**Kick-off: pressurised PEM water electrolyzer stack**

Our plant group builds on-site hydrogen generators and needs a proton-exchange-membrane electrolyzer stack that delivers hydrogen already under pressure, so that the plant can leave out its first compressor. We plan 100 stacks a year.

**Output**
- At least 2 kg of hydrogen an hour at 30 bar; proof pressure 45 bar.
- At most 65 kWh of direct current per kg.
- Turndown to 30% of full current at full pressure, with less than 2% hydrogen in the oxygen.

**What the plant supplies**
- Direct current, up to 500 A and 320 V.
- Deionised water, 65 l/min at 3 bar and up to 70 °C. It may warm by 10 K at most.
- A ventilated, interlocked enclosure. The stack needs no guards of its own.

**Connections (water, hydrogen and current all reached from one end)**
- Water: two flanges that mate with EN 1092-1 DN32 PN16, level with each other, 380 mm between centres.
- Hydrogen: one ISO 228 G1/2 port.
- Current: two M12 cable lugs per pole, 50 mm apart.
- Floor: four M16 bolts, 296 mm apart along the stack and 366 mm across.

**Room and mass**
- At most 480 mm long, 580 mm wide and 850 mm high, connections included.
- At most 220 kg dry. It is exchanged by hoist.

**Duty**
- Daily starts between 5 and 80 °C. It must stay tight as it warms, and as its parts settle over the years.
- Between live and earthed metal: 5.5 mm clearance and 6.3 mm creepage.
- Nothing that the water touches may foul it.
- The stack must come apart for new cells in our workshop, which has a 600 kN press.

Choice of processes and suppliers is open.

**Design reasoning**

## How many cells, and how large

One cell makes 0.0376 g of hydrogen per ampere-hour. The rectifier's limits leave a range, at an expected 2.06 V a cell:

- At 500 A, 2 kg/h takes 107 cells.
- At 320 V, there is room for 155.

I choose 138 cells at 450 A: 138 × 450 × 0.0376 = 2.3 kg/h at about 285 V. The remaining 35 V is for ageing. An active area of 180 × 110 mm gives 450 / 198 = 2.3 A/cm².

Heat is 450 × (285 − 138 × 1.48) = 36 kW. In 65 l/min, or 1.06 kg/s at 70 °C, that warms the water by 8 K. Ageing adds to it: 320 V would mean 52 kW and 11.7 K, over the limit. Even new cells can pass 300 V on a cold start. I therefore set a limit for the plant's control: from 300 V, where 43 kW still means 9.7 K, it lowers the current so that the heat stays at 43 kW. At 320 V that leaves 43,000 / (320 − 204) = 371 A, at the cost of output.

I rate the hydrogen side at 35 bar, with proof at 50. The water stays at 3 bar, so every membrane must be backed against the difference.

## What holds the cells shut

At proof, gas pushes on the area out to the wall behind the seal: 186 × 116 × 5 = 108 kN, or about 110 with the hydrogen bay. Seals and carbon paper take about 45 kN more. The clamp must therefore never fall below 155 kN, although frames and films may creep by an estimated 0.6 mm.

| Choice | Alternative | Why it loses |
|---|---|---|
| 138 cells at 450 A | 108 cells at 500 A | Just 2.03 kg/h with the rectifier at its limit |
| Sprung tie rods | Plain M24 rods | At 34.6 kN, 510 mm of rod stretches 0.2 mm; creep of 0.6 mm would free the cells |
| Hard frame with rubber on its walls | Flat rubber gasket | The surplus clamp, 26 MPa on the frame area, would squeeze the rubber out |
| Bonded thin titanium layers | Milled titanium plates | 13,800 a year; ten minutes each is 2,300 machine hours |
| Titanium port plate under a steel top plate | Both in stainless steel | About 10 kg heavier |

Twelve M24 rods each carry a pack of 24 disc springs, six opposed groups of four. A pack is pressed from 93 to 90 mm at 11.52 kN/mm: 34.6 kN a rod, 415 kN in all. After 1.8 mm of settling, 1.2 mm of deflection still gives 166 kN, before friction between the discs. Rod stress is 34,600 / 353 = 98 MPa in the thread. The cells grow about 0.6 mm when warm, which raises it to 118 MPa. Between collar and tie nut, the locking torque governs: roughly 250 / (0.2 × 0.024) = 52 kN, or 148 MPa.

A round collar nut sets each pack. One turn of its 3 mm pitch is the whole deflection. A tie nut then locks it through a ring plate, so the lock doesn't depend on the springs. The guide tube inside the pack stops against the collar after 3.6 mm of head travel, with the discs at 73% of their way to flat.

## One cell in 2.7 mm

From below: separator 0.4, channel frame 0.8, cover frame 0.4, membrane 0.2, sealing frame 0.9.

- **Anode.** Corrugated foil in the channel frame's window carries current and supports a porous titanium sheet, held flush by the cover frame. Water runs on both sides of the foil: above it feeds, below it cools.
- **Water passages.** They are 1.2 mm wide, so their roof can bear seal and frame. On the supply side they add up to 138 × 8 × 1.2 × 0.8 = 1,060 mm², about 1 m/s.
- **Cathode.** Carbon paper is squeezed from 1.15 to 0.9 mm. A gutter round it leads hydrogen to an opening in the next separator.
- **Seal.** The rubber band is squeezed 0.25 of 1.15 mm, 22%. Gas pressure drives it against the frame's wall.
- **Low load.** A platinum layer in the membrane recombines hydrogen that crosses over.

Two unevenly placed guide pins let every layer that they pierce fit one way only.

## Water and gas through a live end

The ported end is the minus pole. PEEK liners, 13 mm high, lead both fluids through the copper collector and its insulator to the port plate. Four 24 mm bores pass between the rods into galleries over the eight supply and eight return channels. Each manifold has a 30 mm bore, giving 1.5 m/s. Its screw rows are 43 mm apart, too far for a 38 mm port plate, so a side plate joins them.

The rods are sleeved from the anchor nuts to about 5 mm below the head's upper face. Where rods beside the tabs and guide pins pierce an insulator, the earthed plate is bored back by 4 mm. The tightest creepage is at the upper collector's liner windows: 3.35 mm to the insulator's edge, 0.4 for the broken edge of the copper and 3 through the insulator make 6.75 mm, or 6.55 with the guide holes' play used up.

## Pieces and processes

Cell layers run at 13,800 a year and earn dies and moulds. The rest runs at 100 to 1,200 a year and is cut.

| Pieces | Material | Process, and what it asks |
|---|---|---|
| Separator, channel and cover frames | Titanium grade 2 | Stamped; burrs brushed off before bonding |
| Flow insert | Titanium grade 2 foil | Sheared and pressed; inner bends of two thicknesses |
| Sealing frame; cell seal | PPS-GF40; FKM | Moulded, then rubber cured on; gates at the outer edge |
| Collectors | Copper ETP | Laser-cut, edges broken, upper one bent |
| Terminal plates | Titanium grade 2 | Laser-cut, drilled |
| Insulators; liners | G10; PEEK | Routed; milled |
| Port plate | Titanium grade 2 | Milled, drilled from three edges |
| Bottom plate | Duplex steel 1.4462 | Milled; straight bores |
| Top and side plates, manifolds | 316L | Milled; straight bores |
| Pipe stubs, flanges | 316L | Turned, welded |
| Rods, anchor nuts | 42CrMo4 | Turned and milled, nickel-plated |
| Spring seats, collars | 17-4PH | Turned, aged hard for the discs |
| Guide tubes; ring plate | 304 | Sawn and turned; laser-cut |
| Sleeves; guide pins | PVDF; pultruded GRP | Sawn to suit the measured layers |
| Feet | S235 angle | Sawn, milled, drilled, galvanised |
| Flange gaskets | EPDM | Cut from sheet |

Bought: coated membranes, porous sheets, carbon paper, matched spring packs, O-rings, blind covers, lifting eyes, hydrogen plug and fasteners.

## Building a stack that starts 35 mm too tall

Uncompressed seals add 138 × 0.25 = 35 mm, so rods, sleeves and pins must already guide the head at that height.

1. Diffusion-weld the five titanium layers of each cell and leak-test them. Weld the manifolds. Screw the head's two plates together.
2. Fit rods and anchor nuts to the bottom plate and lay it on a bolster in the press.
3. Add guide pins, insulator and collector, then the cells one by one.
4. Add the upper terminal plate, collector, insulator, liners and head.
5. Add seats, springs and collars. Press with 415 kN, set the collars, then fit ring plate, washers and tie nuts.
6. Bolt on feet, side plates and manifolds. Test, then close the ports.

## Check against the brief

| Target | Verdict |
|---|---|
| 2 kg/h | Met by calculation when new: 2.3 kg/h before crossover losses; missed at 320 V, where the limit of 43 kW leaves 371 A: 1.93 kg/h. The cells must be renewed before output falls below 2 |
| 30 bar, proof 45 | Designed for 35 and 50; to be tested |
| 65 kWh/kg | 128 / 2.33 = 55 expected; cell voltage to be tested |
| 30% turndown | 110 A expected, 24%; gas purity to be tested |
| 500 A, 320 V | Met: 450 A, about 285 V when new |
| Water warms 10 K at most | Met by calculation: 8 K when new, and 9.7 K from 300 V up, where the plant's control must hold the heat to 43 kW; 450 A at 320 V would mean 11.7 K |
| Connections and floor bolts | Met: DN32 flanges level and 380 mm apart, one G1/2, two M12 slots a pole 50 mm apart, floor holes 296 × 366 mm; ports and tabs at one end |
| 480 × 580 × 850 mm | Met: 427 × 520 × 754 |
| 220 kg | A fully fitted estimate is 193 kg; to be weighed. Until then the rating reads 220 kg, lest a hoist be chosen too weak |
| Tight from 5 to 80 °C and as parts settle | Clamp holds by calculation to 0.8 mm of settling, when the packs are set again: 12 × 11.52 × 2.2 = 304 kN against 155 at proof. The 166 kN at 1.8 mm is too close to count on until disc friction is measured; cycling to be tested |
| Clearance 5.5, creepage 6.3 mm | As drawn, at least 6 in air and 6.5 over surfaces round the insulation; liner windows to be gauged. The rods pass the collectors at 3 mm, behind unbroken sleeves; insulation to be tested |
| Clean water | Wetted parts are titanium, stainless steel, PEEK, rubber and the membrane with its film rim; to be tested |
| 600 kN press | Met: 415 kN. No cell is bonded to the next, so they lift off one by one |
| 100 a year | Processes chosen for it; not costed |

Weak spots that stay open:

- The highest sealing frame may see 65 to 80 MPa beside the collector's windows, far above the mean. Its creep at that load and 80 °C must be worked out before release; if it is too great, the upper terminal plate must be thicker.
- The clamp must be set again after the first hot run, and later if the packs have grown by 0.8 mm. Each time takes the press and bolster, as the feet can't bear its force. The plant group has yet to agree to this service.
- Below 110 A under pressure, the plant must vent. I must still ask for that, and for the heat limit from 300 V.
- Creepage at the liner windows has a reserve of only about 0.2 mm once the guide holes' play is used up. Cutting errors and thin laminate come off that too, so the windows in copper and laminate must be gauged, and the sheet's thickness. Where under 6.3 mm is left, the copper windows must be cut wider.

## Why the bottom plate is of duplex steel

The bottom plate is estimated at 160 MPa round the rod holes. This needs a strain test. Warm cells raise the stress to 160 × 118 / 98 = 193 MPa. 316L yields at 180, and a plate that yields slackens the clamp on the hydrogen. The plate is therefore of duplex steel 1.4462, which yields at about 450 MPa when cold but costs more and mills more slowly. The thinner top plate, of 316L, bends with the port plate under the same rods, so the strain test must cover it too, at the warm cells' load. If it reaches 180 MPa there, it must be of duplex steel too.

design.py (build123d, millimetres) builds the pieces and their assembly, and ends with product, the parts list, where each made piece names the folder of its shop programs. Its other words: bodies: what moves as one, the first standing still; joins: how the copies of a body hold; joints: a tree, each at 0 in the pose drawn; holds_by: the pair that keeps a setting, or hand, or load; stops: copies that meet at the end of a range; springs: their two ends; order: each copy with the way it comes from, and how far; show: about six seconds of the product at work; stands: false if it is held, hung or bolted down; mounted: what a wall, door or bench holds; comes_out: pulls right out; part_of: the larger machine; yearly: how many are made in a year; spec: the ratings, loads, sizes and flows of such a product; tools: tool points with their payload. Part 1 of 2:

FILE: design.py
"""Pressurised PEM water electrolyzer stack: 138 cells, 450 A at 285 V, 2.3 kg of hydrogen an hour at 35 bar."""

from math import copysign, cos, radians, sin, tan

from build123d import *


# Threads: major diameter, pitch
M5, M8, M10, M16, M24 = (5, 0.8), (8, 1.25), (10, 1.5), (16, 2), (24, 3)
G_HALF = (20.955, 1.814)  # ISO 228 G1/2
DRILL_PAST = 3  # pitches of core hole under a blind thread
EDGE_BREAK, DEBURR = 0.5, 0.4  # on turned ends, and on cut edges that a hand meets

# Tie rods: three a side
ROD_X, ROD_Y = 130, 107
ROD_PITCH_X, ROD_PITCH_Y = 77, 65
END_RODS = [(side * ROD_X, k * ROD_PITCH_Y) for side in (-1, 1) for k in (-1, 0, 1)]
SIDE_RODS = [(k * ROD_PITCH_X, side * ROD_Y) for side in (-1, 1) for k in (-1, 0, 1)]
RODS = END_RODS + SIDE_RODS
ROD_D, ROD_PROUD, ROD_CHAMFER = M24[0], 44, 2
ROD_THREAD_LOW, ROD_THREAD_TOP = 52, 100
ROD_HEX_AF, ROD_HEX_D, ROD_HEX_H = 17, 19, 9
CROSS_PIN_D, CROSS_PIN_L, CROSS_PIN_Z, CROSS_PIN_ANGLE = 5, 32, 6, 60
CROSS_PIN_WALL, CROSS_PIN_SLOT = 1, 0.6  # ISO 8752
SLEEVE_D, SLEEVE_WALL, SLEEVE_SHORT = 26, 0.8, 5  # the wall, and the room to grow when warm
ROD_HOLE, ROD_HOLE_LEAD = 26.5, 1.5  # the port plate's lead-in finds the sleeves as the head is lowered
TOP_ROD_HOLE = 28  # the sleeves enter the top plate clear of its edges as the press closes

# Feet
FOOT_L, FOOT_W, FOOT_H, FOOT_T = 330, 62, 92, 8
FOOT_WEB_L, FOOT_CORNER, FOOT_NECK = 290, 10, 8
FLOOR_HOLE, FLOOR_HOLE_X, FLOOR_HOLE_OUT = 17.5, 148, 48  # for M16
FOOT_BOLT_HOLE, FOOT_BOLT_L, FOOT_TAP = 17.5, 35, 28
FOOT_BOLTS = [(side * x, z) for x, z in ((105, 67), (ROD_PITCH_X / 2, 80)) for side in (-1, 1)]
FLOOR_HOLES = [(side * FLOOR_HOLE_X, -FLOOR_HOLE_OUT) for side in (-1, 1)]
SIGHT_HOLE, SIGHT_HOLE_Z = 20, 51
SIGHT_HOLES = [(k * ROD_PITCH_X, SIGHT_HOLE_Z) for k in (-1, 0, 1)]

# Bottom plate and anchor nuts
BASE_L, BASE_W, BASE_T, BASE_CORNER = 312, 270, 40, 12
ANCHOR_AF, ANCHOR_CORNER, ANCHOR_SQUARE_H = 50, 8, 20
ANCHOR_CROWN_D, ANCHOR_CROWN_H = 39, 27
ANCHOR_SLOTS, ANCHOR_SLOT_W, ANCHOR_SLOT_H = 6, 5.5, 9
ANCHOR_NOTCH_AF, ANCHOR_NOTCH_Z, ANCHOR_NOTCH_H = 34, 4, 5
POCKET_W, POCKET_R, POCKET_DEPTH, POCKET_MOUTH = 50.5, 9, 6, 40
KEEPER_AT, KEEPER_HOLE, KEEPER_L, KEEPER_TAP = 17.5, 5.5, 30, 12  # a screw keeps each slack rod's anchor in its pocket
KEEPERS = [(x - copysign(KEEPER_AT, x), y - copysign(KEEPER_AT, y)) for x, y in RODS]
EARTH_SCREW_L, EARTH_TAP, EARTH_Y = 16, 18, ROD_PITCH_Y / 2  # M8 earthing points on base and head
HEAD_EARTH_X = 157

# Insulators and collectors
INSULATOR_T, INSULATOR_INSET = 3, 0.5
TONGUE_OUT, TONGUE_ROOT_W, TONGUE_TIP_W, TONGUE_ROOT_R = 14, 148, 134, 5
COLLECTOR_T, COLLECTOR_ROD_HOLE = 10, 30
TAB_W, TAB_REACH, TAB_CORNER = 100, 255, 4
TAB_SLOT_L, TAB_SLOT_W, TAB_SLOT_PITCH, TAB_SLOT_BACK = 20, 13.5, 50, 32  # for M12 lugs
TAB_BEND_X, TAB_BEND_R, TAB_BEND_ANGLE, TAB_LEG = 178, 15, 15, 76
TAB_BEND = Axis((-TAB_BEND_X, 0, -TAB_BEND_R), (0, -1, 0))

# Where rods, guide pins and liners pierce an insulator, the metal stands back for a creepage of 6.3 or more
CREEP_DEPTH, CREEP_ROD_BORE, CREEP_GUIDE_BORE, CREEP_WINDOW = 4, 35, 15, 3.5
TAB_RODS = [(x, y) for x, y in END_RODS if x < 0]
ROD_MOUTHS = [(*rod, CREEP_DEPTH if rod in TAB_RODS else 0) for rod in RODS]

# Cells
CELLS = 138
CELL_L, CELL_W, CELL_CORNER = 224, 178, 7
TERMINAL_T = 4
SOFT_INSET = 0.5  # membrane and sealing frame stand back from the titanium edges
SEPARATOR_T, CHANNEL_T, COVER_FRAME_T, MEMBRANE_T, CATHODE_T = 0.4, 0.8, 0.4, 0.2, 0.9
ACTIVE_L, ACTIVE_W, ACTIVE_R, LAYER_PLAY = 180, 110, 2, 0.1  # 198 cm2
WATER_HOLE, WATER_HOLES, WATER_PITCH, WATER_Y = 12, 8, 22, 69  # supply and return channels
WATER_SPAN = (WATER_HOLES - 1) * WATER_PITCH
PASSAGE_W, PLENUM_W, PLENUM_L, PUNCH_R = 1.2, 1.5, 175, 0.5  # narrow, so that their roof bears seal and frame
GAS_HOLE, GAS_X, GAS_Y = 6, -101, ROD_PITCH_Y / 2  # hydrogen channel
GAS_OPENING, GAS_SPAN = 3, 16  # hydrogen leaves the cathode through the next separator
GAS_OPENING_AT, GAS_MIDDLE = (GAS_X, GAS_Y - GAS_SPAN), (GAS_X, GAS_Y - GAS_SPAN / 2)
INSERT_FOIL, INSERT_L, INSERT_W, INSERT_PLAY = 0.2, 178, 113, 0.3
INSERT_WAVES, INSERT_PITCH, INSERT_SLOPE = 94, 1.9, 55
INSERT_RISE = INSERT_PITCH / 2 * tan(radians(INSERT_SLOPE))
INSERT_R = (INSERT_RISE - CHANNEL_T + INSERT_FOIL) / (2 / cos(radians(INSERT_SLOPE)) - 2)  # amid the foil; two thicknesses inside
SEAL_BAND, SEAL_RING, SEAL_BAY = 2, 1.5, 5  # 3 of frame or more stand between the cathode's band and any ring
SQUEEZE = 0.25  # of seal and carbon paper: 22% in the cathode, 19% in the rings
GUTTER, SEAL_ROOM = 1, 0.5  # the rubber bulges 0.5 inward; the rest of the gutter leads hydrogen to the bay
GUTTER_R = 5  # the band's corners centre the carbon paper
TIE_W = 1  # the rubber reaches each ring through a slit, which it plugs: 0.8 MPa on its bond at the proof
RING_PLAY = 0.3  # of the rings in the membrane's rim
GUIDE_D, GUIDE_HOLE, GUIDE_HOLE_SOFT, GUIDE_SEAT = 6, 6.2, 6.6, 14
GUIDE_ROOM_D, GUIDE_ROOM = 8, 26  # in the top plate, with 8 to spare for a stack that comes out low
GUIDE_ENTRY, GUIDE_POINT = 18, 1.5  # the pins' ends in that room, and their lead-in
GUIDES = [(104, 60), (-104, -45)]  # uneven, so that a layer fits one way only

# Port liners
LINER_WALL, LINER_PLAY = 6, 0.15
LINER_H = COLLECTOR_T + INSULATOR_T  # faced to the measured sheets, so that it backs the terminal plate in the collector's window
LINER_CORD, LINER_GROOVE_W, LINER_GROOVE_DEPTH = 2, 2.7, 1.5
LINER_CROSSING = 1.5  # deep in each face of the hydrogen liner, from bore to bore

# Head
HEAD_L, HEAD_W, HEAD_CORNER, HEAD_EDGE = 338, 275, 10, 0.8
PORT_PLATE_T, TOP_PLATE_T = 38, 30
HEAD_SCREWS = [(sx * 50, sy * 30) for sx in (-1, 1) for sy in (-1, 1)]  # they join both plates, so that the eyes lift the whole head
HEAD_SCREW_L, HEAD_SCREW_SUNK = 30, 15
PORT_D, PORT_XS, GALLERY_DEPTH = 24, (-ROD_PITCH_X / 2, ROD_PITCH_X / 2), 28
GAS_DRILLING, GAS_TAP = 8, 18
GAS_SPOT_D, GAS_SPOT_DEPTH = 34, 0.3  # the wide sealing face of a G1/2 port, ISO 1179-1: it also takes a bonded seal
GAS_SEAT_X = GAS_SPOT_DEPTH - HEAD_L / 2
PLUG_L, PLUG_COLLAR_D, PLUG_COLLAR_H, PLUG_AF, PLUG_HEX_H = 11, 26, 2.5, 17, 7
PLUG_SLOT_W, PLUG_SLOT_DEPTH, PLUG_ANGLE = 1.6, 3, 30
EYE_X, EYE_Y, EYE_ANGLE, EYE_TAP = 148, 125, 45, 20
EYE_L, EYE_COLLAR_D, EYE_COLLAR_H, EYE_OUTER, EYE_INNER, EYE_CENTRE = 17, 25, 7, 45, 25, 22  # DIN 580 M10
EYE_CORNERS = [(sx, sy) for sx in (-1, 1) for sy in (-1, 1)]

# Disc springs: six opposed groups of four, set by one turn of the collar to 34.6 kN a rod. Of these 415 kN, seals and carbon paper take 45,
# hydrogen 77 at 35 bar and 110 at the proof of 50 bar; the rest lies on the frames' 14,000 mm2, a mean of 27 MPa at most when cold.
# The frames stay clamped until the cells have settled 2.1 (1.9 at proof); frames and rim films creep about 0.6 in all.
DISC_OD, DISC_ID, DISC_T, DISC_CONE, DISC_LAND, DISC_EDGE = 60, 30.5, 3.5, 1.5, 1, 0.4
DISCS_NESTED, DISC_GROUPS, DISC_DEFLECTION = 4, 6, 0.5
GROUP_H = DISCS_NESTED * DISC_T + DISC_CONE - DISC_DEFLECTION
PACK_H = DISC_GROUPS * GROUP_H
PACK_FREE = PACK_H + DISC_GROUPS * DISC_DEFLECTION
HEAD_TRAVEL = 3.6  # the guide tubes stop the discs at 73% of their way to flat
SEAT_D, SEAT_T, SEAT_CHAMFER = 50, 2.5, 1
TUBE_D, TUBE_WALL, TUBE_L = 30, 2.6, 74  # the tube guides five groups and the collar's spigot the sixth, also when slack
SEAT_BORE, SEAT_PRESS, TUBE_FOOT = 27.5, 0.06, 2.3  # the tube's foot is pressed into the seat, up to its shoulder
COLLAR_D, COLLAR_H, COLLAR_NECK_H, COLLAR_CONE_H = 60, 22, 5, 4.5
COVE_W, COVE_ROOT_D = 4, 47  # the waist in the collar's neck
COLLAR_SPIGOT, SPIGOT_BORE = PACK_H - TUBE_L - HEAD_TRAVEL, 24.5
SPANNER_HOLES, SPANNER_HOLE, SPANNER_CIRCLE, SPANNER_DEPTH = 4, 6, 46, 7  # for a pin socket, about 120 N m
RING_W, RING_T, RING_HOLE, RING_INNER_R = 60, 4, 25, 10
NUT_ANGLES = (15, 25, 40, 5, 30, 5, 5, 15, 0, 20, 0, 30)  # where each nut comes tight

# Side plates, manifolds and flanges
SIDE_L, SIDE_H, SIDE_T, SIDE_CORNER = 284, 62, 15, 10
SIDE_RELIEF = 1  # its back stands clear of the top plate, and seats on the port plate alone
SIDE_SCREW_X, SIDE_SCREW_L, SIDE_SCREW_HOLE, SIDE_TAP = 125, 30, 11, 19
SUNK_SCREW_XS, SUNK_SCREW_L, SUNK_BORE, SUNK_DEPTH = (-SIDE_SCREW_X, -100), 20, 18, 10.5
SIDE_TAP_XS = sorted(side * x for x in SUNK_SCREW_XS for side in (-1, 1))  # side plate and manifold turn end for end together
PORT_RING_ID, PORT_CORD, PORT_GROOVE_W, PORT_GROOVE_DEPTH = 28, 2.5, 3.3, 1.9
MANIFOLD_FROM, MANIFOLD_TO, MANIFOLD_W, MANIFOLD_H, MANIFOLD_CHAMFER = -140, 70, 60, 60, 7
MANIFOLD_BORE, MANIFOLD_BORE_L = 30, 192  # 1.5 m/s at 65 l/min
SCREW_ROW = 21.5
SCREW_COLUMNS = sorted(side * x for x in (15.5, 61.5, SIDE_SCREW_X) for side in (-1, 1))  # the last is spare
SIDE_TAPS = [(x, side * SCREW_ROW) for x in SCREW_COLUMNS for side in (-1, 1)]
MANIFOLD_SCREWS = [(x, z) for x, z in SIDE_TAPS if x < MANIFOLD_TO]
MANIFOLD_SCREW_L, MANIFOLD_SCREW_HOLE, MANIFOLD_NOTCH_W, MANIFOLD_NOTCH_DEPTH = 65, 9, 17, 7.5
PIPE_D, PIPE_WALL, PIPE_Y = 42.4, 3.2, 190
MANIFOLD_BORE_Y = HEAD_W / 2 + SIDE_T - PIPE_Y
PIPE_SPIGOT_D, PIPE_SPIGOT_L, PIPE_SPIGOT_PLAY, PIPE_SETBACK = 39, 4, 0.1, 4
FLANGE_D, FLANGE_T, FLANGE_BORE, FLANGE_CIRCLE, FLANGE_HOLE, FLANGE_HOLES = 140, 16, 42.8, 100, 18, 4  # it mates with EN 1092-1 DN32
FLANGE_X = -211.5  # the sealing face
PIPE_L = MANIFOLD_FROM - FLANGE_X - PIPE_SETBACK
GASKET_T, GASKET_FITTED, GASKET_BORE = 2, 1.6, 43
COVER_BOLT_L = 60

# Standard parts
HEX_M16, HEX_M24 = 24, 36
HEAD_M16, NUT_M16, NUT_M24 = 10, 14.8, 21.5
CAP_M5, CAP_M8, CAP_M10 = (8.5, 4), (13, 6), (16, 8)  # head, socket
WASHER_M8, WASHER_M10, WASHER_M16 = (8.4, 18, 2), (10.5, 18, 1.6), (17, 30, 3)  # bore, outside, thickness
LOCK_M16, LOCK_M24, LOCK_T = (17, 32, 30, 0.8), (25, 47, 18, 2.5), 3.4  # bore, outside, teeth, tooth depth; flat teeth
SCREW_TIP = 0.6

# Heights above the floor
BASE_Z = FOOT_H - BASE_T
ANCHOR_H = ANCHOR_SQUARE_H + ANCHOR_CROWN_H
ANCHOR_Z = BASE_Z + POCKET_DEPTH - ANCHOR_H
LOWER_COLLECTOR_Z = FOOT_H + INSULATOR_T
LOWER_TERMINAL_Z = LOWER_COLLECTOR_Z + COLLECTOR_T
CELLS_Z = LOWER_TERMINAL_Z + TERMINAL_T
POROUS_LEVEL = SEPARATOR_T + CHANNEL_T
MEMBRANE_LEVEL = POROUS_LEVEL + COVER_FRAME_T
CATHODE_LEVEL = MEMBRANE_LEVEL + MEMBRANE_T
CELL_PITCH = CATHODE_LEVEL + CATHODE_T
UPPER_TERMINAL_Z = CELLS_Z + CELLS * CELL_PITCH
UPPER_COLLECTOR_Z = UPPER_TERMINAL_Z + TERMINAL_T
PORT_PLATE_Z = UPPER_COLLECTOR_Z + COLLECTOR_T + INSULATOR_T
PORT_Z = PORT_PLATE_Z + PORT_PLATE_T / 2
TOP_PLATE_Z = PORT_PLATE_Z + PORT_PLATE_T
SEAT_Z = TOP_PLATE_Z + TOP_PLATE_T
PACK_Z = SEAT_Z + SEAT_T
COLLAR_Z = PACK_Z + PACK_H
RING_Z = COLLAR_Z + COLLAR_H
TIE_NUT_Z = RING_Z + RING_T + LOCK_T

# Lengths that follow the number of cells. Unpressed, the head stands 35 higher, and 50 with all layers at their thickest;
# sleeves and guide pins then already stand in the port plate's holes. Both are sawn to suit the measured layers.
ROD_L = round(TIE_NUT_Z + NUT_M24 + ROD_PROUD - ANCHOR_Z)
SLEEVE_L = round(SEAT_Z - SLEEVE_SHORT - ANCHOR_Z - ANCHOR_H)
GUIDE_L = round(TOP_PLATE_Z + GUIDE_ENTRY - FOOT_H + GUIDE_SEAT)

UP = (Align.CENTER, Align.CENTER, Align.MIN)
DOWN = (Align.CENTER, Align.CENTER, Align.MAX)


# Features and outlines that several pieces share

def tapped_hole(thread, depth):
    """A blind thread with its core hole, at each current location."""
    d, pitch = thread
    Hole(d / 2, depth)
    Hole(round(d - pitch, 1) / 2, depth + DRILL_PAST * pitch)


def end_edges(piece):
    """The edges of its lowest and its highest face."""
    lowest, *_, highest = piece.faces().sort_by(Axis.Z)
    return lowest.edges() + highest.edges()


def creepage_bores():
    """They set an earthed plate back from its insulator, round the guide pins and the rods beside the tab."""
    with Locations(TAB_RODS):
        Hole(CREEP_ROD_BORE / 2, CREEP_DEPTH)
    with Locations(GUIDES):
        Hole(CREEP_GUIDE_BORE / 2, CREEP_DEPTH)


def cropped_rectangle(length, width, corner):
    with BuildSketch() as outline:
        Rectangle(length, width)
        chamfer(outline.vertices(), corner)
    return outline.sketch


def water_channels():
    return GridLocations(WATER_PITCH, 2 * WATER_Y, WATER_HOLES, 2)


def galleries():
    return Locations((0, -WATER_Y), (0, WATER_Y))


def liner_bores():
    return GridLocations(GAS_SPAN, 0, 2, 1)


def flange_holes():
    return PolarLocations(FLANGE_CIRCLE / 2, FLANGE_HOLES, 180 / FLANGE_HOLES, rotate=False)


def keeper_holes():
    return GridLocations(2 * KEEPER_AT, 2 * KEEPER_AT, 2, 2)


def channel_discs(room=0):
    """The water channels and the hydrogen channel, each wider by so much all round."""
    with BuildSketch() as discs:
        with water_channels():
            Circle(WATER_HOLE / 2 + room)
        with Locations((GAS_X, GAS_Y)):
            Circle(GAS_HOLE / 2 + room)
    return discs.sketch


def cell_outline(soft=False, ported=True):
    """A layer of the cell block with its guide holes and, if ported, the water and hydrogen channels."""
    inset, guide_hole = (SOFT_INSET, GUIDE_HOLE_SOFT) if soft else (0, GUIDE_HOLE)
    with BuildSketch() as outline:
        add(cropped_rectangle(CELL_L - 2 * inset, CELL_W - 2 * inset, CELL_CORNER))
        with Locations(GUIDES):
            Circle(guide_hole / 2, mode=Mode.SUBTRACT)
        if ported:
            add(channel_discs(), mode=Mode.SUBTRACT)
    return outline.sketch


def separator_outline():
    with BuildSketch() as outline:
        add(cell_outline())
        with Locations(GAS_OPENING_AT):
            Circle(GAS_OPENING / 2, mode=Mode.SUBTRACT)
    return outline.sketch


def liner_windows(room=LINER_PLAY):
    rim = 2 * (LINER_WALL + room)
    with BuildSketch() as windows:
        with galleries():
            SlotCenterToCenter(WATER_SPAN, WATER_HOLE + rim)
        with Locations(GAS_MIDDLE):
            SlotCenterToCenter(GAS_SPAN, GAS_HOLE + rim, rotation=90)
    return windows.sketch


def insulator_outline(length, width, corner):
    """It covers its end plate, and a tongue lengthens the creepage from the tab."""
    root, tip = INSULATOR_INSET - length / 2, -length / 2 - TONGUE_OUT
    with BuildSketch() as outline:
        add(cropped_rectangle(length - 2 * INSULATOR_INSET, width - 2 * INSULATOR_INSET, corner))
        Polygon((root, TONGUE_ROOT_W / 2), (tip, TONGUE_TIP_W / 2), (tip, -TONGUE_TIP_W / 2), (root, -TONGUE_ROOT_W / 2), align=None)
        fillet(outline.vertices().group_by(Axis.X)[1].sort_by(Axis.Y)[1:-1], TONGUE_ROOT_R)
        with Locations(RODS):
            Circle(ROD_HOLE / 2, mode=Mode.SUBTRACT)
        with Locations(GUIDES):
            Circle(GUIDE_HOLE / 2, mode=Mode.SUBTRACT)
    return outline.sketch


def collector_outline():
    """The collector as far as the root of its tab; the middle rod passes through its neck."""
    with BuildSketch() as outline:
        add(cell_outline(ported=False))
        with Locations((-CELL_L / 2, 0)):
            Rectangle(TAB_BEND_X - CELL_L / 2, TAB_W, align=(Align.MAX, Align.CENTER))
        fillet(outline.vertices().group_by(Axis.X)[1].sort_by(Axis.Y)[1:-1], TAB_CORNER)
        with Locations((-ROD_X, 0)):
            Circle(COLLECTOR_ROD_HOLE / 2, mode=Mode.SUBTRACT)
    return outline.sketch


def tab_outline(length):
    """The tinned end of a collector, from its root toward -x."""
    with BuildSketch() as outline:
        Rectangle(length, TAB_W, align=(Align.MAX, Align.CENTER))
        fillet(outline.vertices().group_by(Axis.X)[0], TAB_CORNER)
        with Locations([(TAB_SLOT_BACK - length, side * TAB_SLOT_PITCH / 2) for side in (-1, 1)]):
            SlotOverall(TAB_SLOT_L, TAB_SLOT_W, mode=Mode.SUBTRACT)
    return outline.sketch


def flat_piece(outline, thickness):
    with BuildPart() as piece:
        extrude(outline, thickness)
    return piece.part


def deburred_piece(outline, thickness, covered=()):
    """A flat piece with its edges broken on both sides, but for those whose middle lies at a covered place."""
    with BuildPart() as piece:
        extrude(outline, thickness)
        middles = {edge: edge.bounding_box().center() for edge in end_edges(piece)}
        chamfer([edge for edge, at in middles.items() if (round(at.X, 1), round(at.Y, 1)) not in covered], DEBURR)
    return piece.part


# Base

def foot_toe():
    with BuildSketch() as toe:
        RectangleRounded(FOOT_L, FOOT_W, FOOT_CORNER, align=(Align.CENTER, Align.MAX))
        with Locations(FLOOR_HOLES):
            Circle(FLOOR_HOLE / 2, mode=Mode.SUBTRACT)
    return toe.sketch


def foot_web():
    with BuildSketch() as web:
        Rectangle(FOOT_L - 2 * FOOT_CORNER, FOOT_T, align=(Align.CENTER, Align.MIN))
        Rectangle(FOOT_WEB_L, FOOT_H, align=(Align.CENTER, Align.MIN))
        fillet(web.vertices().group_by(Axis.Y)[1].sort_by(Axis.X)[1:-1], FOOT_NECK)
        fillet(web.vertices().group_by(Axis.Y)[-1], FOOT_CORNER)
        with Locations(FOOT_BOLTS):
            Circle(FOOT_BOLT_HOLE / 2, mode=Mode.SUBTRACT)
        with Locations(SIGHT_HOLES):
            Circle(SIGHT_HOLE / 2, mode=Mode.SUBTRACT)
    return web.sketch


def make_foot():
    """Galvanised sharp-cornered angle; its heel lies on the x axis, its toe toward -y."""
    with BuildPart() as foot:
        add(deburred_piece(foot_toe(), FOOT_T))
        add(Plane.XZ * deburred_piece(foot_web(), FOOT_T))
    return foot.part


def make_bottom_plate():
    """The rods bend it over the cells, so it keeps its full thickness between the pockets"""
    with BuildPart() as plate:
        extrude(cropped_rectangle(BASE_L, BASE_W, BASE_CORNER), BASE_T)
        with BuildSketch():  # pockets that keep the anchor nuts from turning, open to the edge
            with Locations(RODS):
                RectangleRounded(POCKET_W, POCKET_W, POCKET_R)
            with GridLocations(BASE_L, ROD_PITCH_Y, 2, 3):
                Rectangle(POCKET_MOUTH, POCKET_MOUTH)
            with GridLocations(ROD_PITCH_X, BASE_W, 3, 2):
                Rectangle(POCKET_MOUTH, POCKET_MOUTH)
        extrude(amount=POCKET_DEPTH, mode=Mode.SUBTRACT)
        on_sides = plate.edges().filter_by(lambda edge: max(abs(edge.center().X) - BASE_L / 2, abs(edge.center().Y) - BASE_W / 2) > -0.1)
        chamfer(end_edges(plate) + on_sides.filter_by_position(Axis.Z, DEBURR, POCKET_DEPTH + DEBURR), DEBURR)
        with Locations(RODS):
            Hole(ROD_HOLE / 2)
        with Locations([Plane((x, y, POCKET_DEPTH), z_dir=(0, 0, -1)) for x, y in KEEPERS]):
            tapped_hole(M5, KEEPER_TAP)
        with Locations((0, 0, BASE_T)):
            creepage_bores()
            with Locations(GUIDES):
                Hole(GUIDE_HOLE / 2, GUIDE_SEAT)
        with Locations([Plane((x, side * BASE_W / 2, z - BASE_Z), z_dir=(0, side, 0)) for x, z in FOOT_BOLTS for side in (-1, 1)]):
            tapped_hole(M16, FOOT_TAP)
        with Locations(Plane((BASE_L / 2, EARTH_Y, BASE_T / 2), z_dir=(1, 0, 0))):
            tapped_hole(M8, EARTH_TAP)
    return plate.part


# Current path

def make_lower_insulator():
    return flat_piece(insulator_outline(BASE_L, BASE_W, BASE_CORNER), INSULATOR_T)


def make_upper_insulator():
    with BuildPart() as insulator:
        extrude(insulator_outline(HEAD_L, HEAD_W, HEAD_CORNER), INSULATOR_T)
        extrude(liner_windows(), INSULATOR_T, mode=Mode.SUBTRACT)
    return insulator.part


def lower_collector_outline():
    return collector_outline() + Pos(-TAB_BEND_X, 0) * tab_outline(TAB_REACH - TAB_BEND_X)


def make_lower_collector():
    """The plus pole."""
    return deburred_piece(lower_collector_outline(), COLLECTOR_T, GUIDES)


def make_upper_collector():
    """The minus pole. It stands back from the liners, and its tab is bent down, away from the hydrogen port."""
    root = (-TAB_BEND_X, 0)
    body = deburred_piece(collector_outline() - liner_windows(CREEP_WINDOW), COLLECTOR_T, [root, *GUIDES])
    tab = deburred_piece(Pos(root) * tab_outline(TAB_LEG), COLLECTOR_T, [root])
    with BuildPart() as collector:
        add(body)
        revolve(collector.faces().sort_by(Axis.X)[0], TAB_BEND, TAB_BEND_ANGLE)
        add(tab.rotate(TAB_BEND, TAB_BEND_ANGLE))
    return collector.part


def make_lower_terminal_plate():
    """It shuts the channels at their foot."""
    return flat_piece(cell_outline(ported=False), TERMINAL_T)


def make_upper_terminal_plate():
    """It closes the last cathode, as a separator would."""
    return flat_piece(separator_outline(), TERMINAL_T)


# One cell, from the bottom up; the first five layers are bonded into a bipolar unit

def make_separator():
    return flat_piece(separator_outline(), SEPARATOR_T)


def anode_window():
    """Its corners hold the flow insert midway between the two plenums."""
    with BuildSketch() as window:
        Rectangle(INSERT_L + 2 * INSERT_PLAY, INSERT_W + 2 * INSERT_PLAY)
        Rectangle(PLENUM_L, INSERT_W + 2 * PLENUM_W)
        fillet(window.vertices(), PUNCH_R)
    return window.sketch


def porous_window():
    with BuildSketch() as window:
        RectangleRounded(ACTIVE_L + 2 * LAYER_PLAY, ACTIVE_W + 2 * LAYER_PLAY, ACTIVE_R)
    return window.sketch


def make_channel_frame():
    """Passages join each water channel to the anode, and the separator's opening to the hydrogen channel."""
    with BuildPart() as frame:
        with BuildSketch():
            add(cell_outline())
            add(anode_window(), mode=Mode.SUBTRACT)
            with GridLocations(WATER_PITCH, 0, WATER_HOLES, 1):
                Rectangle(PASSAGE_W, 2 * WATER_Y, mode=Mode.SUBTRACT)
            with Locations(GAS_MIDDLE):
                SlotCenterToCenter(GAS_SPAN, PASSAGE_W, rotation=90, mode=Mode.SUBTRACT)
        extrude(amount=CHANNEL_T)
    return frame.part


def make_flow_insert():
    """Corrugated foil: it carries the current and backs the porous layer against the hydrogen.
    Water runs along y on both its sides: above it feeds the anode, below it cools."""
    end, low, high = INSERT_L / 2, -CHANNEL_T / 2, 3 * CHANNEL_T / 2
    lean = CHANNEL_T * tan(radians(INSERT_SLOPE))  # the cut edges are square to the foil
    with BuildSketch() as wave:
        with BuildLine():
            FilletPolyline([(k * INSERT_PITCH / 2, (CHANNEL_T + INSERT_RISE * (-1) ** k) / 2) for k in range(-2, 3)], radius=INSERT_R)
        trace(line_width=INSERT_FOIL)
        Rectangle(INSERT_PITCH, 4 * CHANNEL_T, mode=Mode.INTERSECT)
    with BuildPart() as insert:
        with BuildSketch(Plane.XZ.offset(-INSERT_W / 2)):
            with GridLocations(INSERT_PITCH, 0, INSERT_WAVES, 1):
                add(wave.sketch)
            Polygon((lean - end, low), (end - lean, low), (end + lean, high), (-end - lean, high), align=None, mode=Mode.INTERSECT)
        extrude(amount=INSERT_W)
    return insert.part


def make_cover_frame():
    """It roofs the passages, and holds the porous layer flush under the membrane."""
    with BuildPart() as frame:
        with BuildSketch():
            add(cell_outline())
            add(porous_window(), mode=Mode.SUBTRACT)
        extrude(amount=COVER_FRAME_T)
    return frame.part


def active_layer(thickness):
    with BuildPart() as layer:
        with BuildSketch():
            RectangleRounded(ACTIVE_L, ACTIVE_W, ACTIVE_R)
        extrude(amount=thickness)
    return layer.part


def make_porous_layer():
    return active_layer(COVER_FRAME_T)


def make_membrane():
    """The ionomer ends under the seal's band, also round the bay, so no hydrogen reaches its edge.
    The rim beyond it is hard film, which bears the frame and lets the rings through."""
    with BuildPart() as membrane:
        with BuildSketch():
            add(cell_outline(soft=True, ported=False))
            add(channel_discs(SEAL_ROOM + SEAL_RING + RING_PLAY), mode=Mode.SUBTRACT)
        extrude(amount=MEMBRANE_T)
    return membrane.part


def make_carbon_paper():
    """Drawn as fitted, at 1.5 MPa. Its springy backing takes up the layers' scatter, 0.07 in all, and the membrane's swelling."""
    return active_layer(CATHODE_T)


def cathode_room(room=0):
    """The carbon paper's place, its gutter and the bay under the next separator's opening, wider by so much all round."""
    rim, bay_y = GUTTER + room, GAS_OPENING_AT[1]
    with BuildSketch() as outline:
        RectangleRounded(ACTIVE_L + 2 * rim, ACTIVE_W + 2 * rim, GUTTER_R + room)
        with Locations((GAS_X / 2, bay_y)):
            SlotCenterToCenter(-GAS_X, SEAL_BAY + 2 * room)
        fillet(outline.vertices().sort_by_distance((-ACTIVE_L / 2 - rim, bay_y))[:2], SEAL_BAND + GUTTER - room)
    return outline.sketch


def seal_ties():
    with BuildSketch() as ties:
        with GridLocations(WATER_PITCH, 0, WATER_HOLES, 1):
            Rectangle(TIE_W, 2 * WATER_Y)
        with Locations(GAS_MIDDLE):
            Rectangle(TIE_W, GAS_SPAN)
    return ties.sketch


def make_sealing_frame():
    """It carries the clamp, stops the squeeze, and walls in the cathode's band and each channel's ring.
    On the long sides, fingers between the rings carry the band's thrust to the rim."""
    with BuildPart() as frame:
        with BuildSketch():
            add(cell_outline(soft=True, ported=False))
            add(cathode_room(SEAL_BAND), mode=Mode.SUBTRACT)
            add(channel_discs(SEAL_ROOM + SEAL_RING), mode=Mode.SUBTRACT)
            add(seal_ties(), mode=Mode.SUBTRACT)
        extrude(amount=CATHODE_T)
    return frame.part


def make_cell_seal():
    """Vulcanised onto the frame's walls, against which the pressure drives it; drawn at its free height.
    The band bears on the membrane; the rings pass through its rim and seal on titanium at both ends."""
    with BuildPart() as seal:
        extrude(cathode_room(SEAL_BAND), CATHODE_T + SQUEEZE)
        extrude(Pos(0, 0, -MEMBRANE_T) * channel_discs(SEAL_ROOM + SEAL_RING), MEMBRANE_T + CATHODE_T + SQUEEZE)
        extrude(seal_ties(), CATHODE_T)
        with BuildSketch():
            add(cathode_room())
            add(channel_discs(SEAL_ROOM))
        extrude(amount=CELL_PITCH, both=True, mode=Mode.SUBTRACT)
    return seal.part


def make_guide_pin():
    with BuildPart() as pin:
        Cylinder(GUIDE_D / 2, GUIDE_L, align=UP)
        chamfer(pin.faces().sort_by(Axis.Z)[-1].edges(), GUIDE_POINT)
    return pin.part


# Head

def liner(span, width):
    """The body of an insulating duct through collector and insulator, with a ring groove in each face."""
    with BuildPart() as duct:
        with BuildSketch():
            SlotCenterToCenter(span, width + 2 * LINER_WALL)
        extrude(amount=LINER_H)
        with BuildSketch(Plane.XY, Plane.XY.offset(LINER_H - LINER_GROOVE_DEPTH)):
            SlotCenterToCenter(span, width + LINER_WALL + LINER_GROOVE_W)
            SlotCenterToCenter(span, width + LINER_WALL - LINER_GROOVE_W, mode=Mode.SUBTRACT)
        extrude(amount=LINER_GROOVE_DEPTH, mode=Mode.SUBTRACT)
    return duct.part


def make_water_liner():
    with BuildPart() as duct:
        add(liner(WATER_SPAN, WATER_HOLE))
        with BuildSketch():
            SlotCenterToCenter(WATER_SPAN, WATER_HOLE)
        extrude(amount=LINER_H, mode=Mode.SUBTRACT)
    return duct.part


def make_hydrogen_liner():
    """The web between its bores ties the long walls together against the pressure. The last cell's hydrogen
    crosses it to the channel; the liner fits any way round."""
    with BuildPart() as duct:
        add(liner(GAS_SPAN, GAS_HOLE))
        with BuildSketch(Plane.XY, Plane.XY.offset(LINER_H - LINER_CROSSING)):
            SlotCenterToCenter(GAS_SPAN, GAS_HOLE)
        extrude(amount=LINER_CROSSING, mode=Mode.SUBTRACT)
        with liner_bores():
            Hole(GAS_HOLE / 2)
    return duct.part


def liner_ring(span, width):
    """An O-ring as it lies in a liner's groove."""
    with BuildSketch() as groove:
        SlotCenterToCenter(span, width + LINER_WALL)
    path = groove.wire()
    with BuildPart() as ring:
        with BuildSketch(Plane(path @ 0, z_dir=path % 0)):
            Circle(LINER_CORD / 2)
        sweep(path=path)
    return ring.part


def make_water_liner_ring():
    return liner_ring(WATER_SPAN, WATER_HOLE)


def make_hydrogen_liner_ring():
    return liner_ring(GAS_SPAN, GAS_HOLE)


def head_plate(thickness, rod_hole):
    with BuildPart() as plate:
        extrude(cropped_rectangle(HEAD_L, HEAD_W, HEAD_CORNER), thickness)
        chamfer(plate.edges().filter_by(Plane.XY), HEAD_EDGE)
        with Locations(RODS):
            Hole(rod_hole / 2)
    return plate.part


def make_port_plate():
    """Its drillings pass between the rods, from the side plates and the hydrogen port to the channels of the cells."""
    level = PORT_PLATE_T / 2
    with BuildPart() as plate:
        add(head_plate(PORT_PLATE_T, ROD_HOLE))
        with Locations(ROD_MOUTHS):
            Cone(ROD_HOLE / 2 + ROD_HOLE_LEAD, ROD_HOLE / 2, ROD_HOLE_LEAD, align=UP, mode=Mode.SUBTRACT)
        with BuildSketch():
            with galleries():
                SlotCenterToCenter(WATER_SPAN, WATER_HOLE)
        extrude(amount=GALLERY_DEPTH, mode=Mode.SUBTRACT)
        for side in (-1, 1):
            with Locations([Plane((x, side * HEAD_W / 2, level), z_dir=(0, side, 0)) for x in PORT_XS]):
                Hole(PORT_D / 2, HEAD_W / 2 - WATER_Y)
            with Locations([Plane((x, side * HEAD_W / 2, level), z_dir=(0, side, 0)) for x in SIDE_TAP_XS]):
                tapped_hole(M10, SIDE_TAP)
        with Locations(Plane((-HEAD_L / 2, GAS_Y, level), z_dir=(-1, 0, 0))):
            Hole(GAS_SPOT_D / 2, GAS_SPOT_DEPTH)
            tapped_hole(G_HALF, GAS_TAP)
            Hole(GAS_DRILLING / 2, HEAD_L / 2 + GAS_X + GAS_DRILLING / 2)
        with Locations((GAS_X, GAS_Y)):
            Hole(GAS_HOLE / 2, level)
        with Locations((0, 0, PORT_PLATE_T)), Locations(GUIDES):
            CounterBoreHole(GUIDE_HOLE / 2, GUIDE_ROOM_D / 2, level)
        with Locations((0, 0, PORT_PLATE_T)), Locations(HEAD_SCREWS):
            tapped_hole(M10, SIDE_TAP)
        creepage_bores()
    return plate.part


def make_top_plate():
    with BuildPart() as plate:
        add(head_plate(TOP_PLATE_T, TOP_ROD_HOLE))
        with Locations((0, 0, TOP_PLATE_T)), Locations(HEAD_SCREWS):
            CounterBoreHole(SIDE_SCREW_HOLE / 2, SUNK_BORE / 2, HEAD_SCREW_SUNK)
        with Locations([(sx * EYE_X, sy * EYE_Y, TOP_PLATE_T) for sx, sy in EYE_CORNERS]):
            tapped_hole(M10, EYE_TAP)
        with Locations((HEAD_EARTH_X, EARTH_Y, TOP_PLATE_T)):
            tapped_hole(M8, EARTH_TAP)
        with Locations(GUIDES):
            Hole(GUIDE_ROOM_D / 2, GUIDE_ROOM)
    return plate.part


def make_lifting_eye():
    wire = (EYE_OUTER - EYE_INNER) / 2
    with BuildPart() as eye:
        with Locations(Location((0, 0, EYE_CENTRE), (90, 0, 0))):
            Torus((EYE_OUTER - wire) / 2, wire / 2)
        split(bisect_by=Plane.XY)
        Cylinder(EYE_COLLAR_D / 2, EYE_COLLAR_H, align=UP)
        Cylinder(M10[0] / 2, EYE_L, align=DOWN)
        chamfer(eye.faces().sort_by(Axis.Z)[0].edges(), SCREW_TIP)
    return eye.part


def make_hydrogen_plug():
    with BuildPart() as plug:
        Cylinder(G_HALF[0] / 2, PLUG_L, align=DOWN)
        chamfer(plug.faces().sort_by(Axis.Z)[0].edges(), SCREW_TIP)
        Cylinder(PLUG_COLLAR_D / 2, PLUG_COLLAR_H, align=UP)
        add(hexagon(PLUG_AF, PLUG_COLLAR_H + PLUG_HEX_H))
        with Locations(Pos(0, 0, PLUG_COLLAR_H + PLUG_HEX_H) * Rot(0, 0, -PLUG_ANGLE)):
            Box(PLUG_SLOT_W, PLUG_COLLAR_D, PLUG_SLOT_DEPTH, align=DOWN, mode=Mode.SUBTRACT)
    return plug.part


# Clamping

def rod_hexagon():
    """A spanner holds the rod here."""
    with BuildSketch() as flats:
        RegularPolygon(ROD_HEX_AF / 2, 6, major_radius=False, rotation=30)
    return flats.sketch


def make_tie_rod():
    shoulder = ROD_L - ROD_HEX_H
    with BuildPart() as rod:
        with Locations((0, 0, shoulder)):
            Cylinder(ROD_HEX_D / 2, ROD_HEX_H, align=UP)
        chamfer(rod.faces().sort_by(Axis.Z)[-1].edges(), EDGE_BREAK)
        extrude(rod_hexagon(), ROD_L, mode=Mode.INTERSECT)
        with BuildSketch(Plane.XZ) as shank:
            Rectangle(ROD_D / 2, shoulder, align=Align.MIN)
            chamfer(shank.vertices().group_by(Axis.X)[-1], ROD_CHAMFER)
        revolve(axis=Axis.Z)
        with Locations(Pos(0, 0, CROSS_PIN_Z) * Rot(0, 0, CROSS_PIN_ANGLE) * Rot(0, 90, 0)):
            Hole(CROSS_PIN_D / 2)
    return rod.part


def make_rod_sleeve():
    return washer(SLEEVE_D - 2 * SLEEVE_WALL, SLEEVE_D, SLEEVE_L)


def make_anchor_nut():
    """A square head over a slotted crown; a cross pin locks it to its rod."""
    with BuildPart() as nut:
        Cylinder(ANCHOR_CROWN_D / 2, ANCHOR_CROWN_H, align=UP)
        extrude(Pos(0, 0, ANCHOR_CROWN_H) * cropped_rectangle(ANCHOR_AF, ANCHOR_AF, ANCHOR_CORNER), ANCHOR_SQUARE_H)
        Hole(ROD_D / 2)
        with keeper_holes():  # one in each corner, so that it fits any way round
            Hole(KEEPER_HOLE / 2)
        with BuildSketch():
            with PolarLocations(ANCHOR_CROWN_D / 2, ANCHOR_SLOTS):
                Rectangle(ROD_D, ANCHOR_SLOT_W)
        extrude(amount=ANCHOR_SLOT_H, mode=Mode.SUBTRACT)
        with BuildSketch(Plane.XY.offset(ANCHOR_NOTCH_Z)):
            with PolarLocations(ANCHOR_NOTCH_AF / 2, 2, CROSS_PIN_ANGLE):
                Rectangle(ROD_D, ROD_D, align=(Align.MIN, Align.CENTER))
        extrude(amount=ANCHOR_NOTCH_H, mode=Mode.SUBTRACT)
    return nut.part


def make_cross_pin():
    with BuildPart() as pin:
        Cylinder(CROSS_PIN_D / 2, CROSS_PIN_L, align=UP)
        chamfer(pin.edges().filter_by(GeomType.CIRCLE), EDGE_BREAK)
        Hole(CROSS_PIN_D / 2 - CROSS_PIN_WALL)
        Box(CROSS_PIN_D, CROSS_PIN_SLOT, CROSS_PIN_L, align=(Align.MIN, Align.CENTER, Align.MIN), mode=Mode.SUBTRACT)
    return pin.part


def make_spring_seat():
    """A hardened face for the lowest disc."""
    with BuildPart() as seat:
        Cylinder(SEAT_D / 2, SEAT_T, align=UP)
        chamfer(seat.faces().sort_by(Axis.Z)[-1].edges(), SEAT_CHAMFER)
        Hole(SEAT_BORE / 2)
    return seat.part


def make_guide_tube():
    """Its shoulder meets the seat at z = 0; the discs are stacked on it, greased."""
    with BuildPart() as tube:
        Cylinder(TUBE_D / 2, TUBE_L, align=UP)
        Cylinder((SEAT_BORE + SEAT_PRESS) / 2, TUBE_FOOT, align=DOWN)
        chamfer(end_edges(tube), EDGE_BREAK)
        Hole(TUBE_D / 2 - TUBE_WALL)
    return tube.part


def make_disc_spring_pack():
    """The pack as it is sold, ready stacked, at its fitted height; the end groups bear on their inner edges."""
    inner, outer, nest = DISC_ID / 2, DISC_OD / 2, DISCS_NESTED * DISC_T
    rise = GROUP_H - nest
    disc_rim = [(outer - DISC_EDGE, 0), (outer, DISC_EDGE), (outer, DISC_T - DISC_EDGE)]
    rims = [(r, rise + k * DISC_T + z) for k in range(DISCS_NESTED) for r, z in disc_rim]
    with BuildSketch() as pair:
        Polygon((inner, 0), (inner + DISC_LAND, 0), *rims, (outer - DISC_EDGE, GROUP_H), (outer - DISC_EDGE - DISC_LAND, GROUP_H), (inner, nest), align=None)
        mirror(about=Plane.ZX.offset(GROUP_H))
    with BuildPart() as pack:
        with BuildSketch(Plane.XZ):
            with Locations([(0, k * GROUP_H) for k in range(0, DISC_GROUPS, 2)]):
                add(pair.sketch)
        revolve(axis=Axis.Z)
    return pack.part


def spanner_holes():
    return PolarLocations(SPANNER_CIRCLE / 2, SPANNER_HOLES, rotate=False)


def make_spring_collar():
    """The round nut that sets a pack, on which it bears at z = 0; its spigot guides the top group. Thread and face take MoS2 paste.
    The tie nut locks it, and clamps toothed washer and ring plate against it."""
    with BuildPart() as collar:
        with BuildSketch(Plane.XZ):
            Polygon((0, 0), (SEAT_D / 2, 0), (SEAT_D / 2, COLLAR_NECK_H), (COLLAR_D / 2, COLLAR_NECK_H + COLLAR_CONE_H), (COLLAR_D / 2, COLLAR_H), (0, COLLAR_H), align=None)
            Rectangle(TUBE_D / 2, COLLAR_SPIGOT, align=(Align.MIN, Align.MAX))
            with Locations(((COVE_ROOT_D + COVE_W) / 2, COLLAR_NECK_H - COVE_W / 2)):
                Circle(COVE_W / 2, mode=Mode.SUBTRACT)
        revolve(axis=Axis.Z)
        chamfer(end_edges(collar), EDGE_BREAK)
        Hole(ROD_D / 2)
        Cylinder(SPIGOT_BORE / 2, COLLAR_SPIGOT, align=DOWN, mode=Mode.SUBTRACT)
        with Locations((0, 0, COLLAR_H)), spanner_holes():
            Hole(SPANNER_HOLE / 2, SPANNER_DEPTH)
    return collar.part


def ring_outline():
    with BuildSketch() as line_of_rods:
        Polygon((0, 0), (ROD_X, 0), (ROD_X, ROD_PITCH_Y), (ROD_PITCH_X, ROD_Y), (0, ROD_Y), align=None)
        mirror(about=Plane.YZ)
        mirror(about=Plane.XZ)
    with BuildSketch() as window:
        offset(line_of_rods.sketch, -RING_W / 2)
        fillet(window.vertices(), RING_INNER_R)
    with BuildSketch() as ring:
        offset(line_of_rods.sketch, RING_W / 2)
        add(window.sketch, mode=Mode.SUBTRACT)
        with Locations(RODS):
            Circle(RING_HOLE / 2, mode=Mode.SUBTRACT)
    return ring.sketch


def make_ring_plate():
    """It ties the rods' ends together, and keeps the turn of a tie nut from reaching its collar."""
    return deburred_piece(ring_outline(), RING_T, RODS)


# Water connections

def side_plate_outline():
    with BuildSketch() as outline:
        RectangleRounded(SIDE_L, SIDE_H, SIDE_CORNER)
    return outline.sketch


def manifold_outline():
    return Pos((MANIFOLD_FROM + MANIFOLD_TO) / 2, 0) * cropped_rectangle(MANIFOLD_TO - MANIFOLD_FROM, MANIFOLD_H, MANIFOLD_CHAMFER)


def make_side_plate():
    """It adapts the manifold to the thinner port plate, which it meets at y = 0."""
    outside = Plane.XZ.offset(SIDE_T)
    groove = (PORT_RING_ID + PORT_CORD) / 2
    with BuildPart() as plate:
        extrude(Plane.XZ * side_plate_outline(), SIDE_T)
        with BuildSketch(Plane.XZ):
            Rectangle(SIDE_L, SIDE_H)
            Rectangle(SIDE_L, PORT_PLATE_T, mode=Mode.SUBTRACT)
        extrude(amount=SIDE_RELIEF, mode=Mode.SUBTRACT)
        with Locations(outside):
            with Locations([(x, 0) for x in PORT_XS]):
                Hole(PORT_D / 2)
            with Locations(SIDE_TAPS):
                Hole(M8[0] / 2)
            with Locations((SIDE_SCREW_X, 0)):
                Hole(SIDE_SCREW_HOLE / 2)
            with Locations([(x, 0) for x in SUNK_SCREW_XS]):
                CounterBoreHole(SIDE_SCREW_HOLE / 2, SUNK_BORE / 2, SUNK_DEPTH)
        with BuildSketch(Plane.XZ, outside.offset(-PORT_GROOVE_DEPTH)):
            with Locations([(x, 0) for x in PORT_XS]):
                Circle(groove + PORT_GROOVE_W / 2)
                Circle(groove - PORT_GROOVE_W / 2, mode=Mode.SUBTRACT)
        extrude(amount=PORT_GROOVE_DEPTH, mode=Mode.SUBTRACT)
    return plate.part


def make_manifold():
    """It meets the side plate at y = 0."""
    outside = Plane.XZ.offset(MANIFOLD_W)
    with BuildPart() as manifold:
        with BuildSketch(Plane.YZ.offset(MANIFOLD_FROM)) as section:
            Rectangle(MANIFOLD_W, MANIFOLD_H, align=(Align.MAX, Align.CENTER))
            chamfer(section.vertices().group_by(Axis.X)[0], MANIFOLD_CHAMFER)
        extrude(amount=MANIFOLD_TO - MANIFOLD_FROM)
        extrude(Plane.XZ * manifold_outline(), MANIFOLD_W, mode=Mode.INTERSECT)
        with BuildSketch():  # the bevel at the closed end
            with Locations((MANIFOLD_TO, -MANIFOLD_W)):
                RegularPolygon(MANIFOLD_CHAMFER, 4)
        extrude(amount=MANIFOLD_H / 2, both=True, mode=Mode.SUBTRACT)
        with BuildSketch(outside):  # notches for the screws' heads, open to the edge, the last two also to the end
            with Locations([(x, 2 * z) for x, z in MANIFOLD_SCREWS]):
                SlotCenterToCenter(2 * SCREW_ROW, MANIFOLD_NOTCH_W, rotation=90)
            with Locations([(x + SCREW_ROW, z) for x, z in MANIFOLD_SCREWS[-2:]]):
                SlotCenterToCenter(2 * SCREW_ROW, MANIFOLD_NOTCH_W)
        extrude(amount=-MANIFOLD_NOTCH_DEPTH, mode=Mode.SUBTRACT)
        with Locations(outside):
            with Locations(MANIFOLD_SCREWS):
                Hole(MANIFOLD_SCREW_HOLE / 2)
        with Locations(Plane((MANIFOLD_FROM, MANIFOLD_BORE_Y, 0), z_dir=(-1, 0, 0))):
            CounterBoreHole(MANIFOLD_BORE / 2, PIPE_SPIGOT_D / 2, PIPE_SPIGOT_L + EDGE_BREAK, MANIFOLD_BORE_L)
        with Locations([Plane((x, 0, 0), z_dir=(0, 1, 0)) for x in PORT_XS]):
            Hole(PORT_D / 2, -MANIFOLD_BORE_Y)
    return manifold.part


def make_pipe_stub():
    """Its shoulder meets the manifold at z = 0."""
    with BuildPart() as stub:
        Cylinder(PIPE_D / 2, PIPE_L, align=UP)
        Cylinder((PIPE_SPIGOT_D - PIPE_SPIGOT_PLAY) / 2, PIPE_SPIGOT_L, align=DOWN)
        chamfer(stub.faces().sort_by(Axis.Z)[0].edges(), EDGE_BREAK)
        Hole(PIPE_D / 2 - PIPE_WALL)
    return stub.part

def make_blind_cover():
    with BuildPart() as cover:
        Cylinder(FLANGE_D / 2, FLANGE_T, align=UP)
        chamfer(cover.edges().filter_by(GeomType.CIRCLE), EDGE_BREAK)
        with flange_holes():
            Hole(FLANGE_HOLE / 2)
    return cover.part


def make_flange():
    with BuildPart() as flange:
        add(make_blind_cover())
        Hole(FLANGE_BORE / 2)
    return flange.part


def make_flange_gasket():
    """Drawn at its free thickness."""
    with BuildPart() as gasket:
        Cylinder(FLANGE_D / 2 - EDGE_BREAK, GASKET_T, align=UP)
        Hole(GASKET_BORE / 2)
        with flange_holes():
            Hole(FLANGE_HOLE / 2)
    return gasket.part


def make_port_ring():
    with BuildPart() as ring:
        Torus((PORT_RING_ID + PORT_CORD) / 2, PORT_CORD / 2)
    return ring.part


# Fasteners

def hexagon(flats, height):
    """A hexagon with its corners turned off at 30 degrees."""
    corner = flats / 2 / cos(radians(30))
    drop = (corner - flats / 2) * tan(radians(30))
    with BuildPart() as body:
        with BuildSketch():
            RegularPolygon(corner, 6)
        extrude(amount=height)
        with BuildSketch(Plane.XZ):
            Polygon((0, 0), (flats / 2, 0), (corner, drop), (corner, height - drop), (flats / 2, height), (0, height), align=None)
        revolve(axis=Axis.Z, mode=Mode.INTERSECT)
    return body.part


def hex_nut(thread, flats, height):
    with BuildPart() as nut:
        add(hexagon(flats, height))
        Hole(thread[0] / 2)
    return nut.part


def hex_bolt(length):
    with BuildPart() as bolt:
        Cylinder(M16[0] / 2, length, align=DOWN)
        chamfer(bolt.faces().sort_by(Axis.Z)[0].edges(), SCREW_TIP)
        add(hexagon(HEX_M16, HEAD_M16))
    return bolt.part


def cap_screw(thread, cap, length):
    d, (head, socket) = thread[0], cap
    with BuildPart() as screw:
        Cylinder(d / 2, length, align=DOWN)
        chamfer(screw.faces().sort_by(Axis.Z)[0].edges(), SCREW_TIP)
        Cylinder(head / 2, d, align=UP)
        chamfer(screw.faces().sort_by(Axis.Z)[-1].edges(), d / 10)
        with BuildSketch(Plane.XY.offset(d)):
            RegularPolygon(socket / 2, 6, major_radius=False)
        extrude(amount=-0.55 * d, mode=Mode.SUBTRACT)
    return screw.part


def washer(bore, outside, thickness):
    with BuildPart() as ring:
        Cylinder(outside / 2, thickness, align=UP)
        Hole(bore / 2)
    return ring.part


def toothed_washer(bore, outside, teeth, depth):
    with BuildPart() as ring:
        with BuildSketch():
            Circle(outside / 2)
            Circle(bore / 2, mode=Mode.SUBTRACT)
            with PolarLocations(outside / 2, teeth):
                Rectangle(2 * depth, outside * sin(radians(70 / teeth)), mode=Mode.SUBTRACT)
        extrude(amount=LOCK_T)
    return ring.part


def make_tie_nut():
    return hex_nut(M24, HEX_M24, NUT_M24)


def make_tie_lock_washer():
    return toothed_washer(*LOCK_M24)


def make_foot_bolt():
    return hex_bolt(FOOT_BOLT_L)


def make_foot_lock_washer():
    return toothed_washer(*LOCK_M16)


def make_earth_screw():
    return cap_screw(M8, CAP_M8, EARTH_SCREW_L)


def make_earth_washer():
    """A conical spring washer, pressed flat."""
    return washer(*WASHER_M8)


def make_keeper_screw():
    return cap_screw(M5, CAP_M5, KEEPER_L)


def make_head_screw():
    return cap_screw(M10, CAP_M10, HEAD_SCREW_L)


def make_side_screw():
    return cap_screw(M10, CAP_M10, SIDE_SCREW_L)


def make_side_washer():
    return washer(*WASHER_M10)


def make_sunk_screw():
    return cap_screw(M10, CAP_M10, SUNK_SCREW_L)


def make_manifold_screw():
    return cap_screw(M8, CAP_M8, MANIFOLD_SCREW_L)


def make_cover_bolt():
    return hex_bolt(COVER_BOLT_L)


def make_cover_washer():
    return washer(*WASHER_M16)


def make_cover_nut():
    return hex_nut(M16, HEX_M16, NUT_M16)


# Places

FEET = [Rot(0, 0, turn) * Pos(0, -BASE_W / 2) for turn in (0, 180)]
SIDES = [Pos(0, 0, PORT_Z) * Rot(turn, 0, 0) * Pos(0, -HEAD_W / 2) for turn in (0, 180)]  # inlet, outlet
FLANGES = [Pos(FLANGE_X, side * PIPE_Y, PORT_Z) * Rot(0, -90, 0) for side in (-1, 1)]
FLANGE_BOLTS = [flange * hole for flange in FLANGES for hole in flange_holes().local_locations]
WATER_LINERS = [Pos(0, side * WATER_Y, UPPER_COLLECTOR_Z) for side in (-1, 1)]
GAS_LINER = Pos(*GAS_MIDDLE, UPPER_COLLECTOR_Z) * Rot(0, 0, 90)
LINER_RING_ZS = (LINER_GROOVE_DEPTH - LINER_CORD / 2, LINER_H - LINER_GROOVE_DEPTH + LINER_CORD / 2)
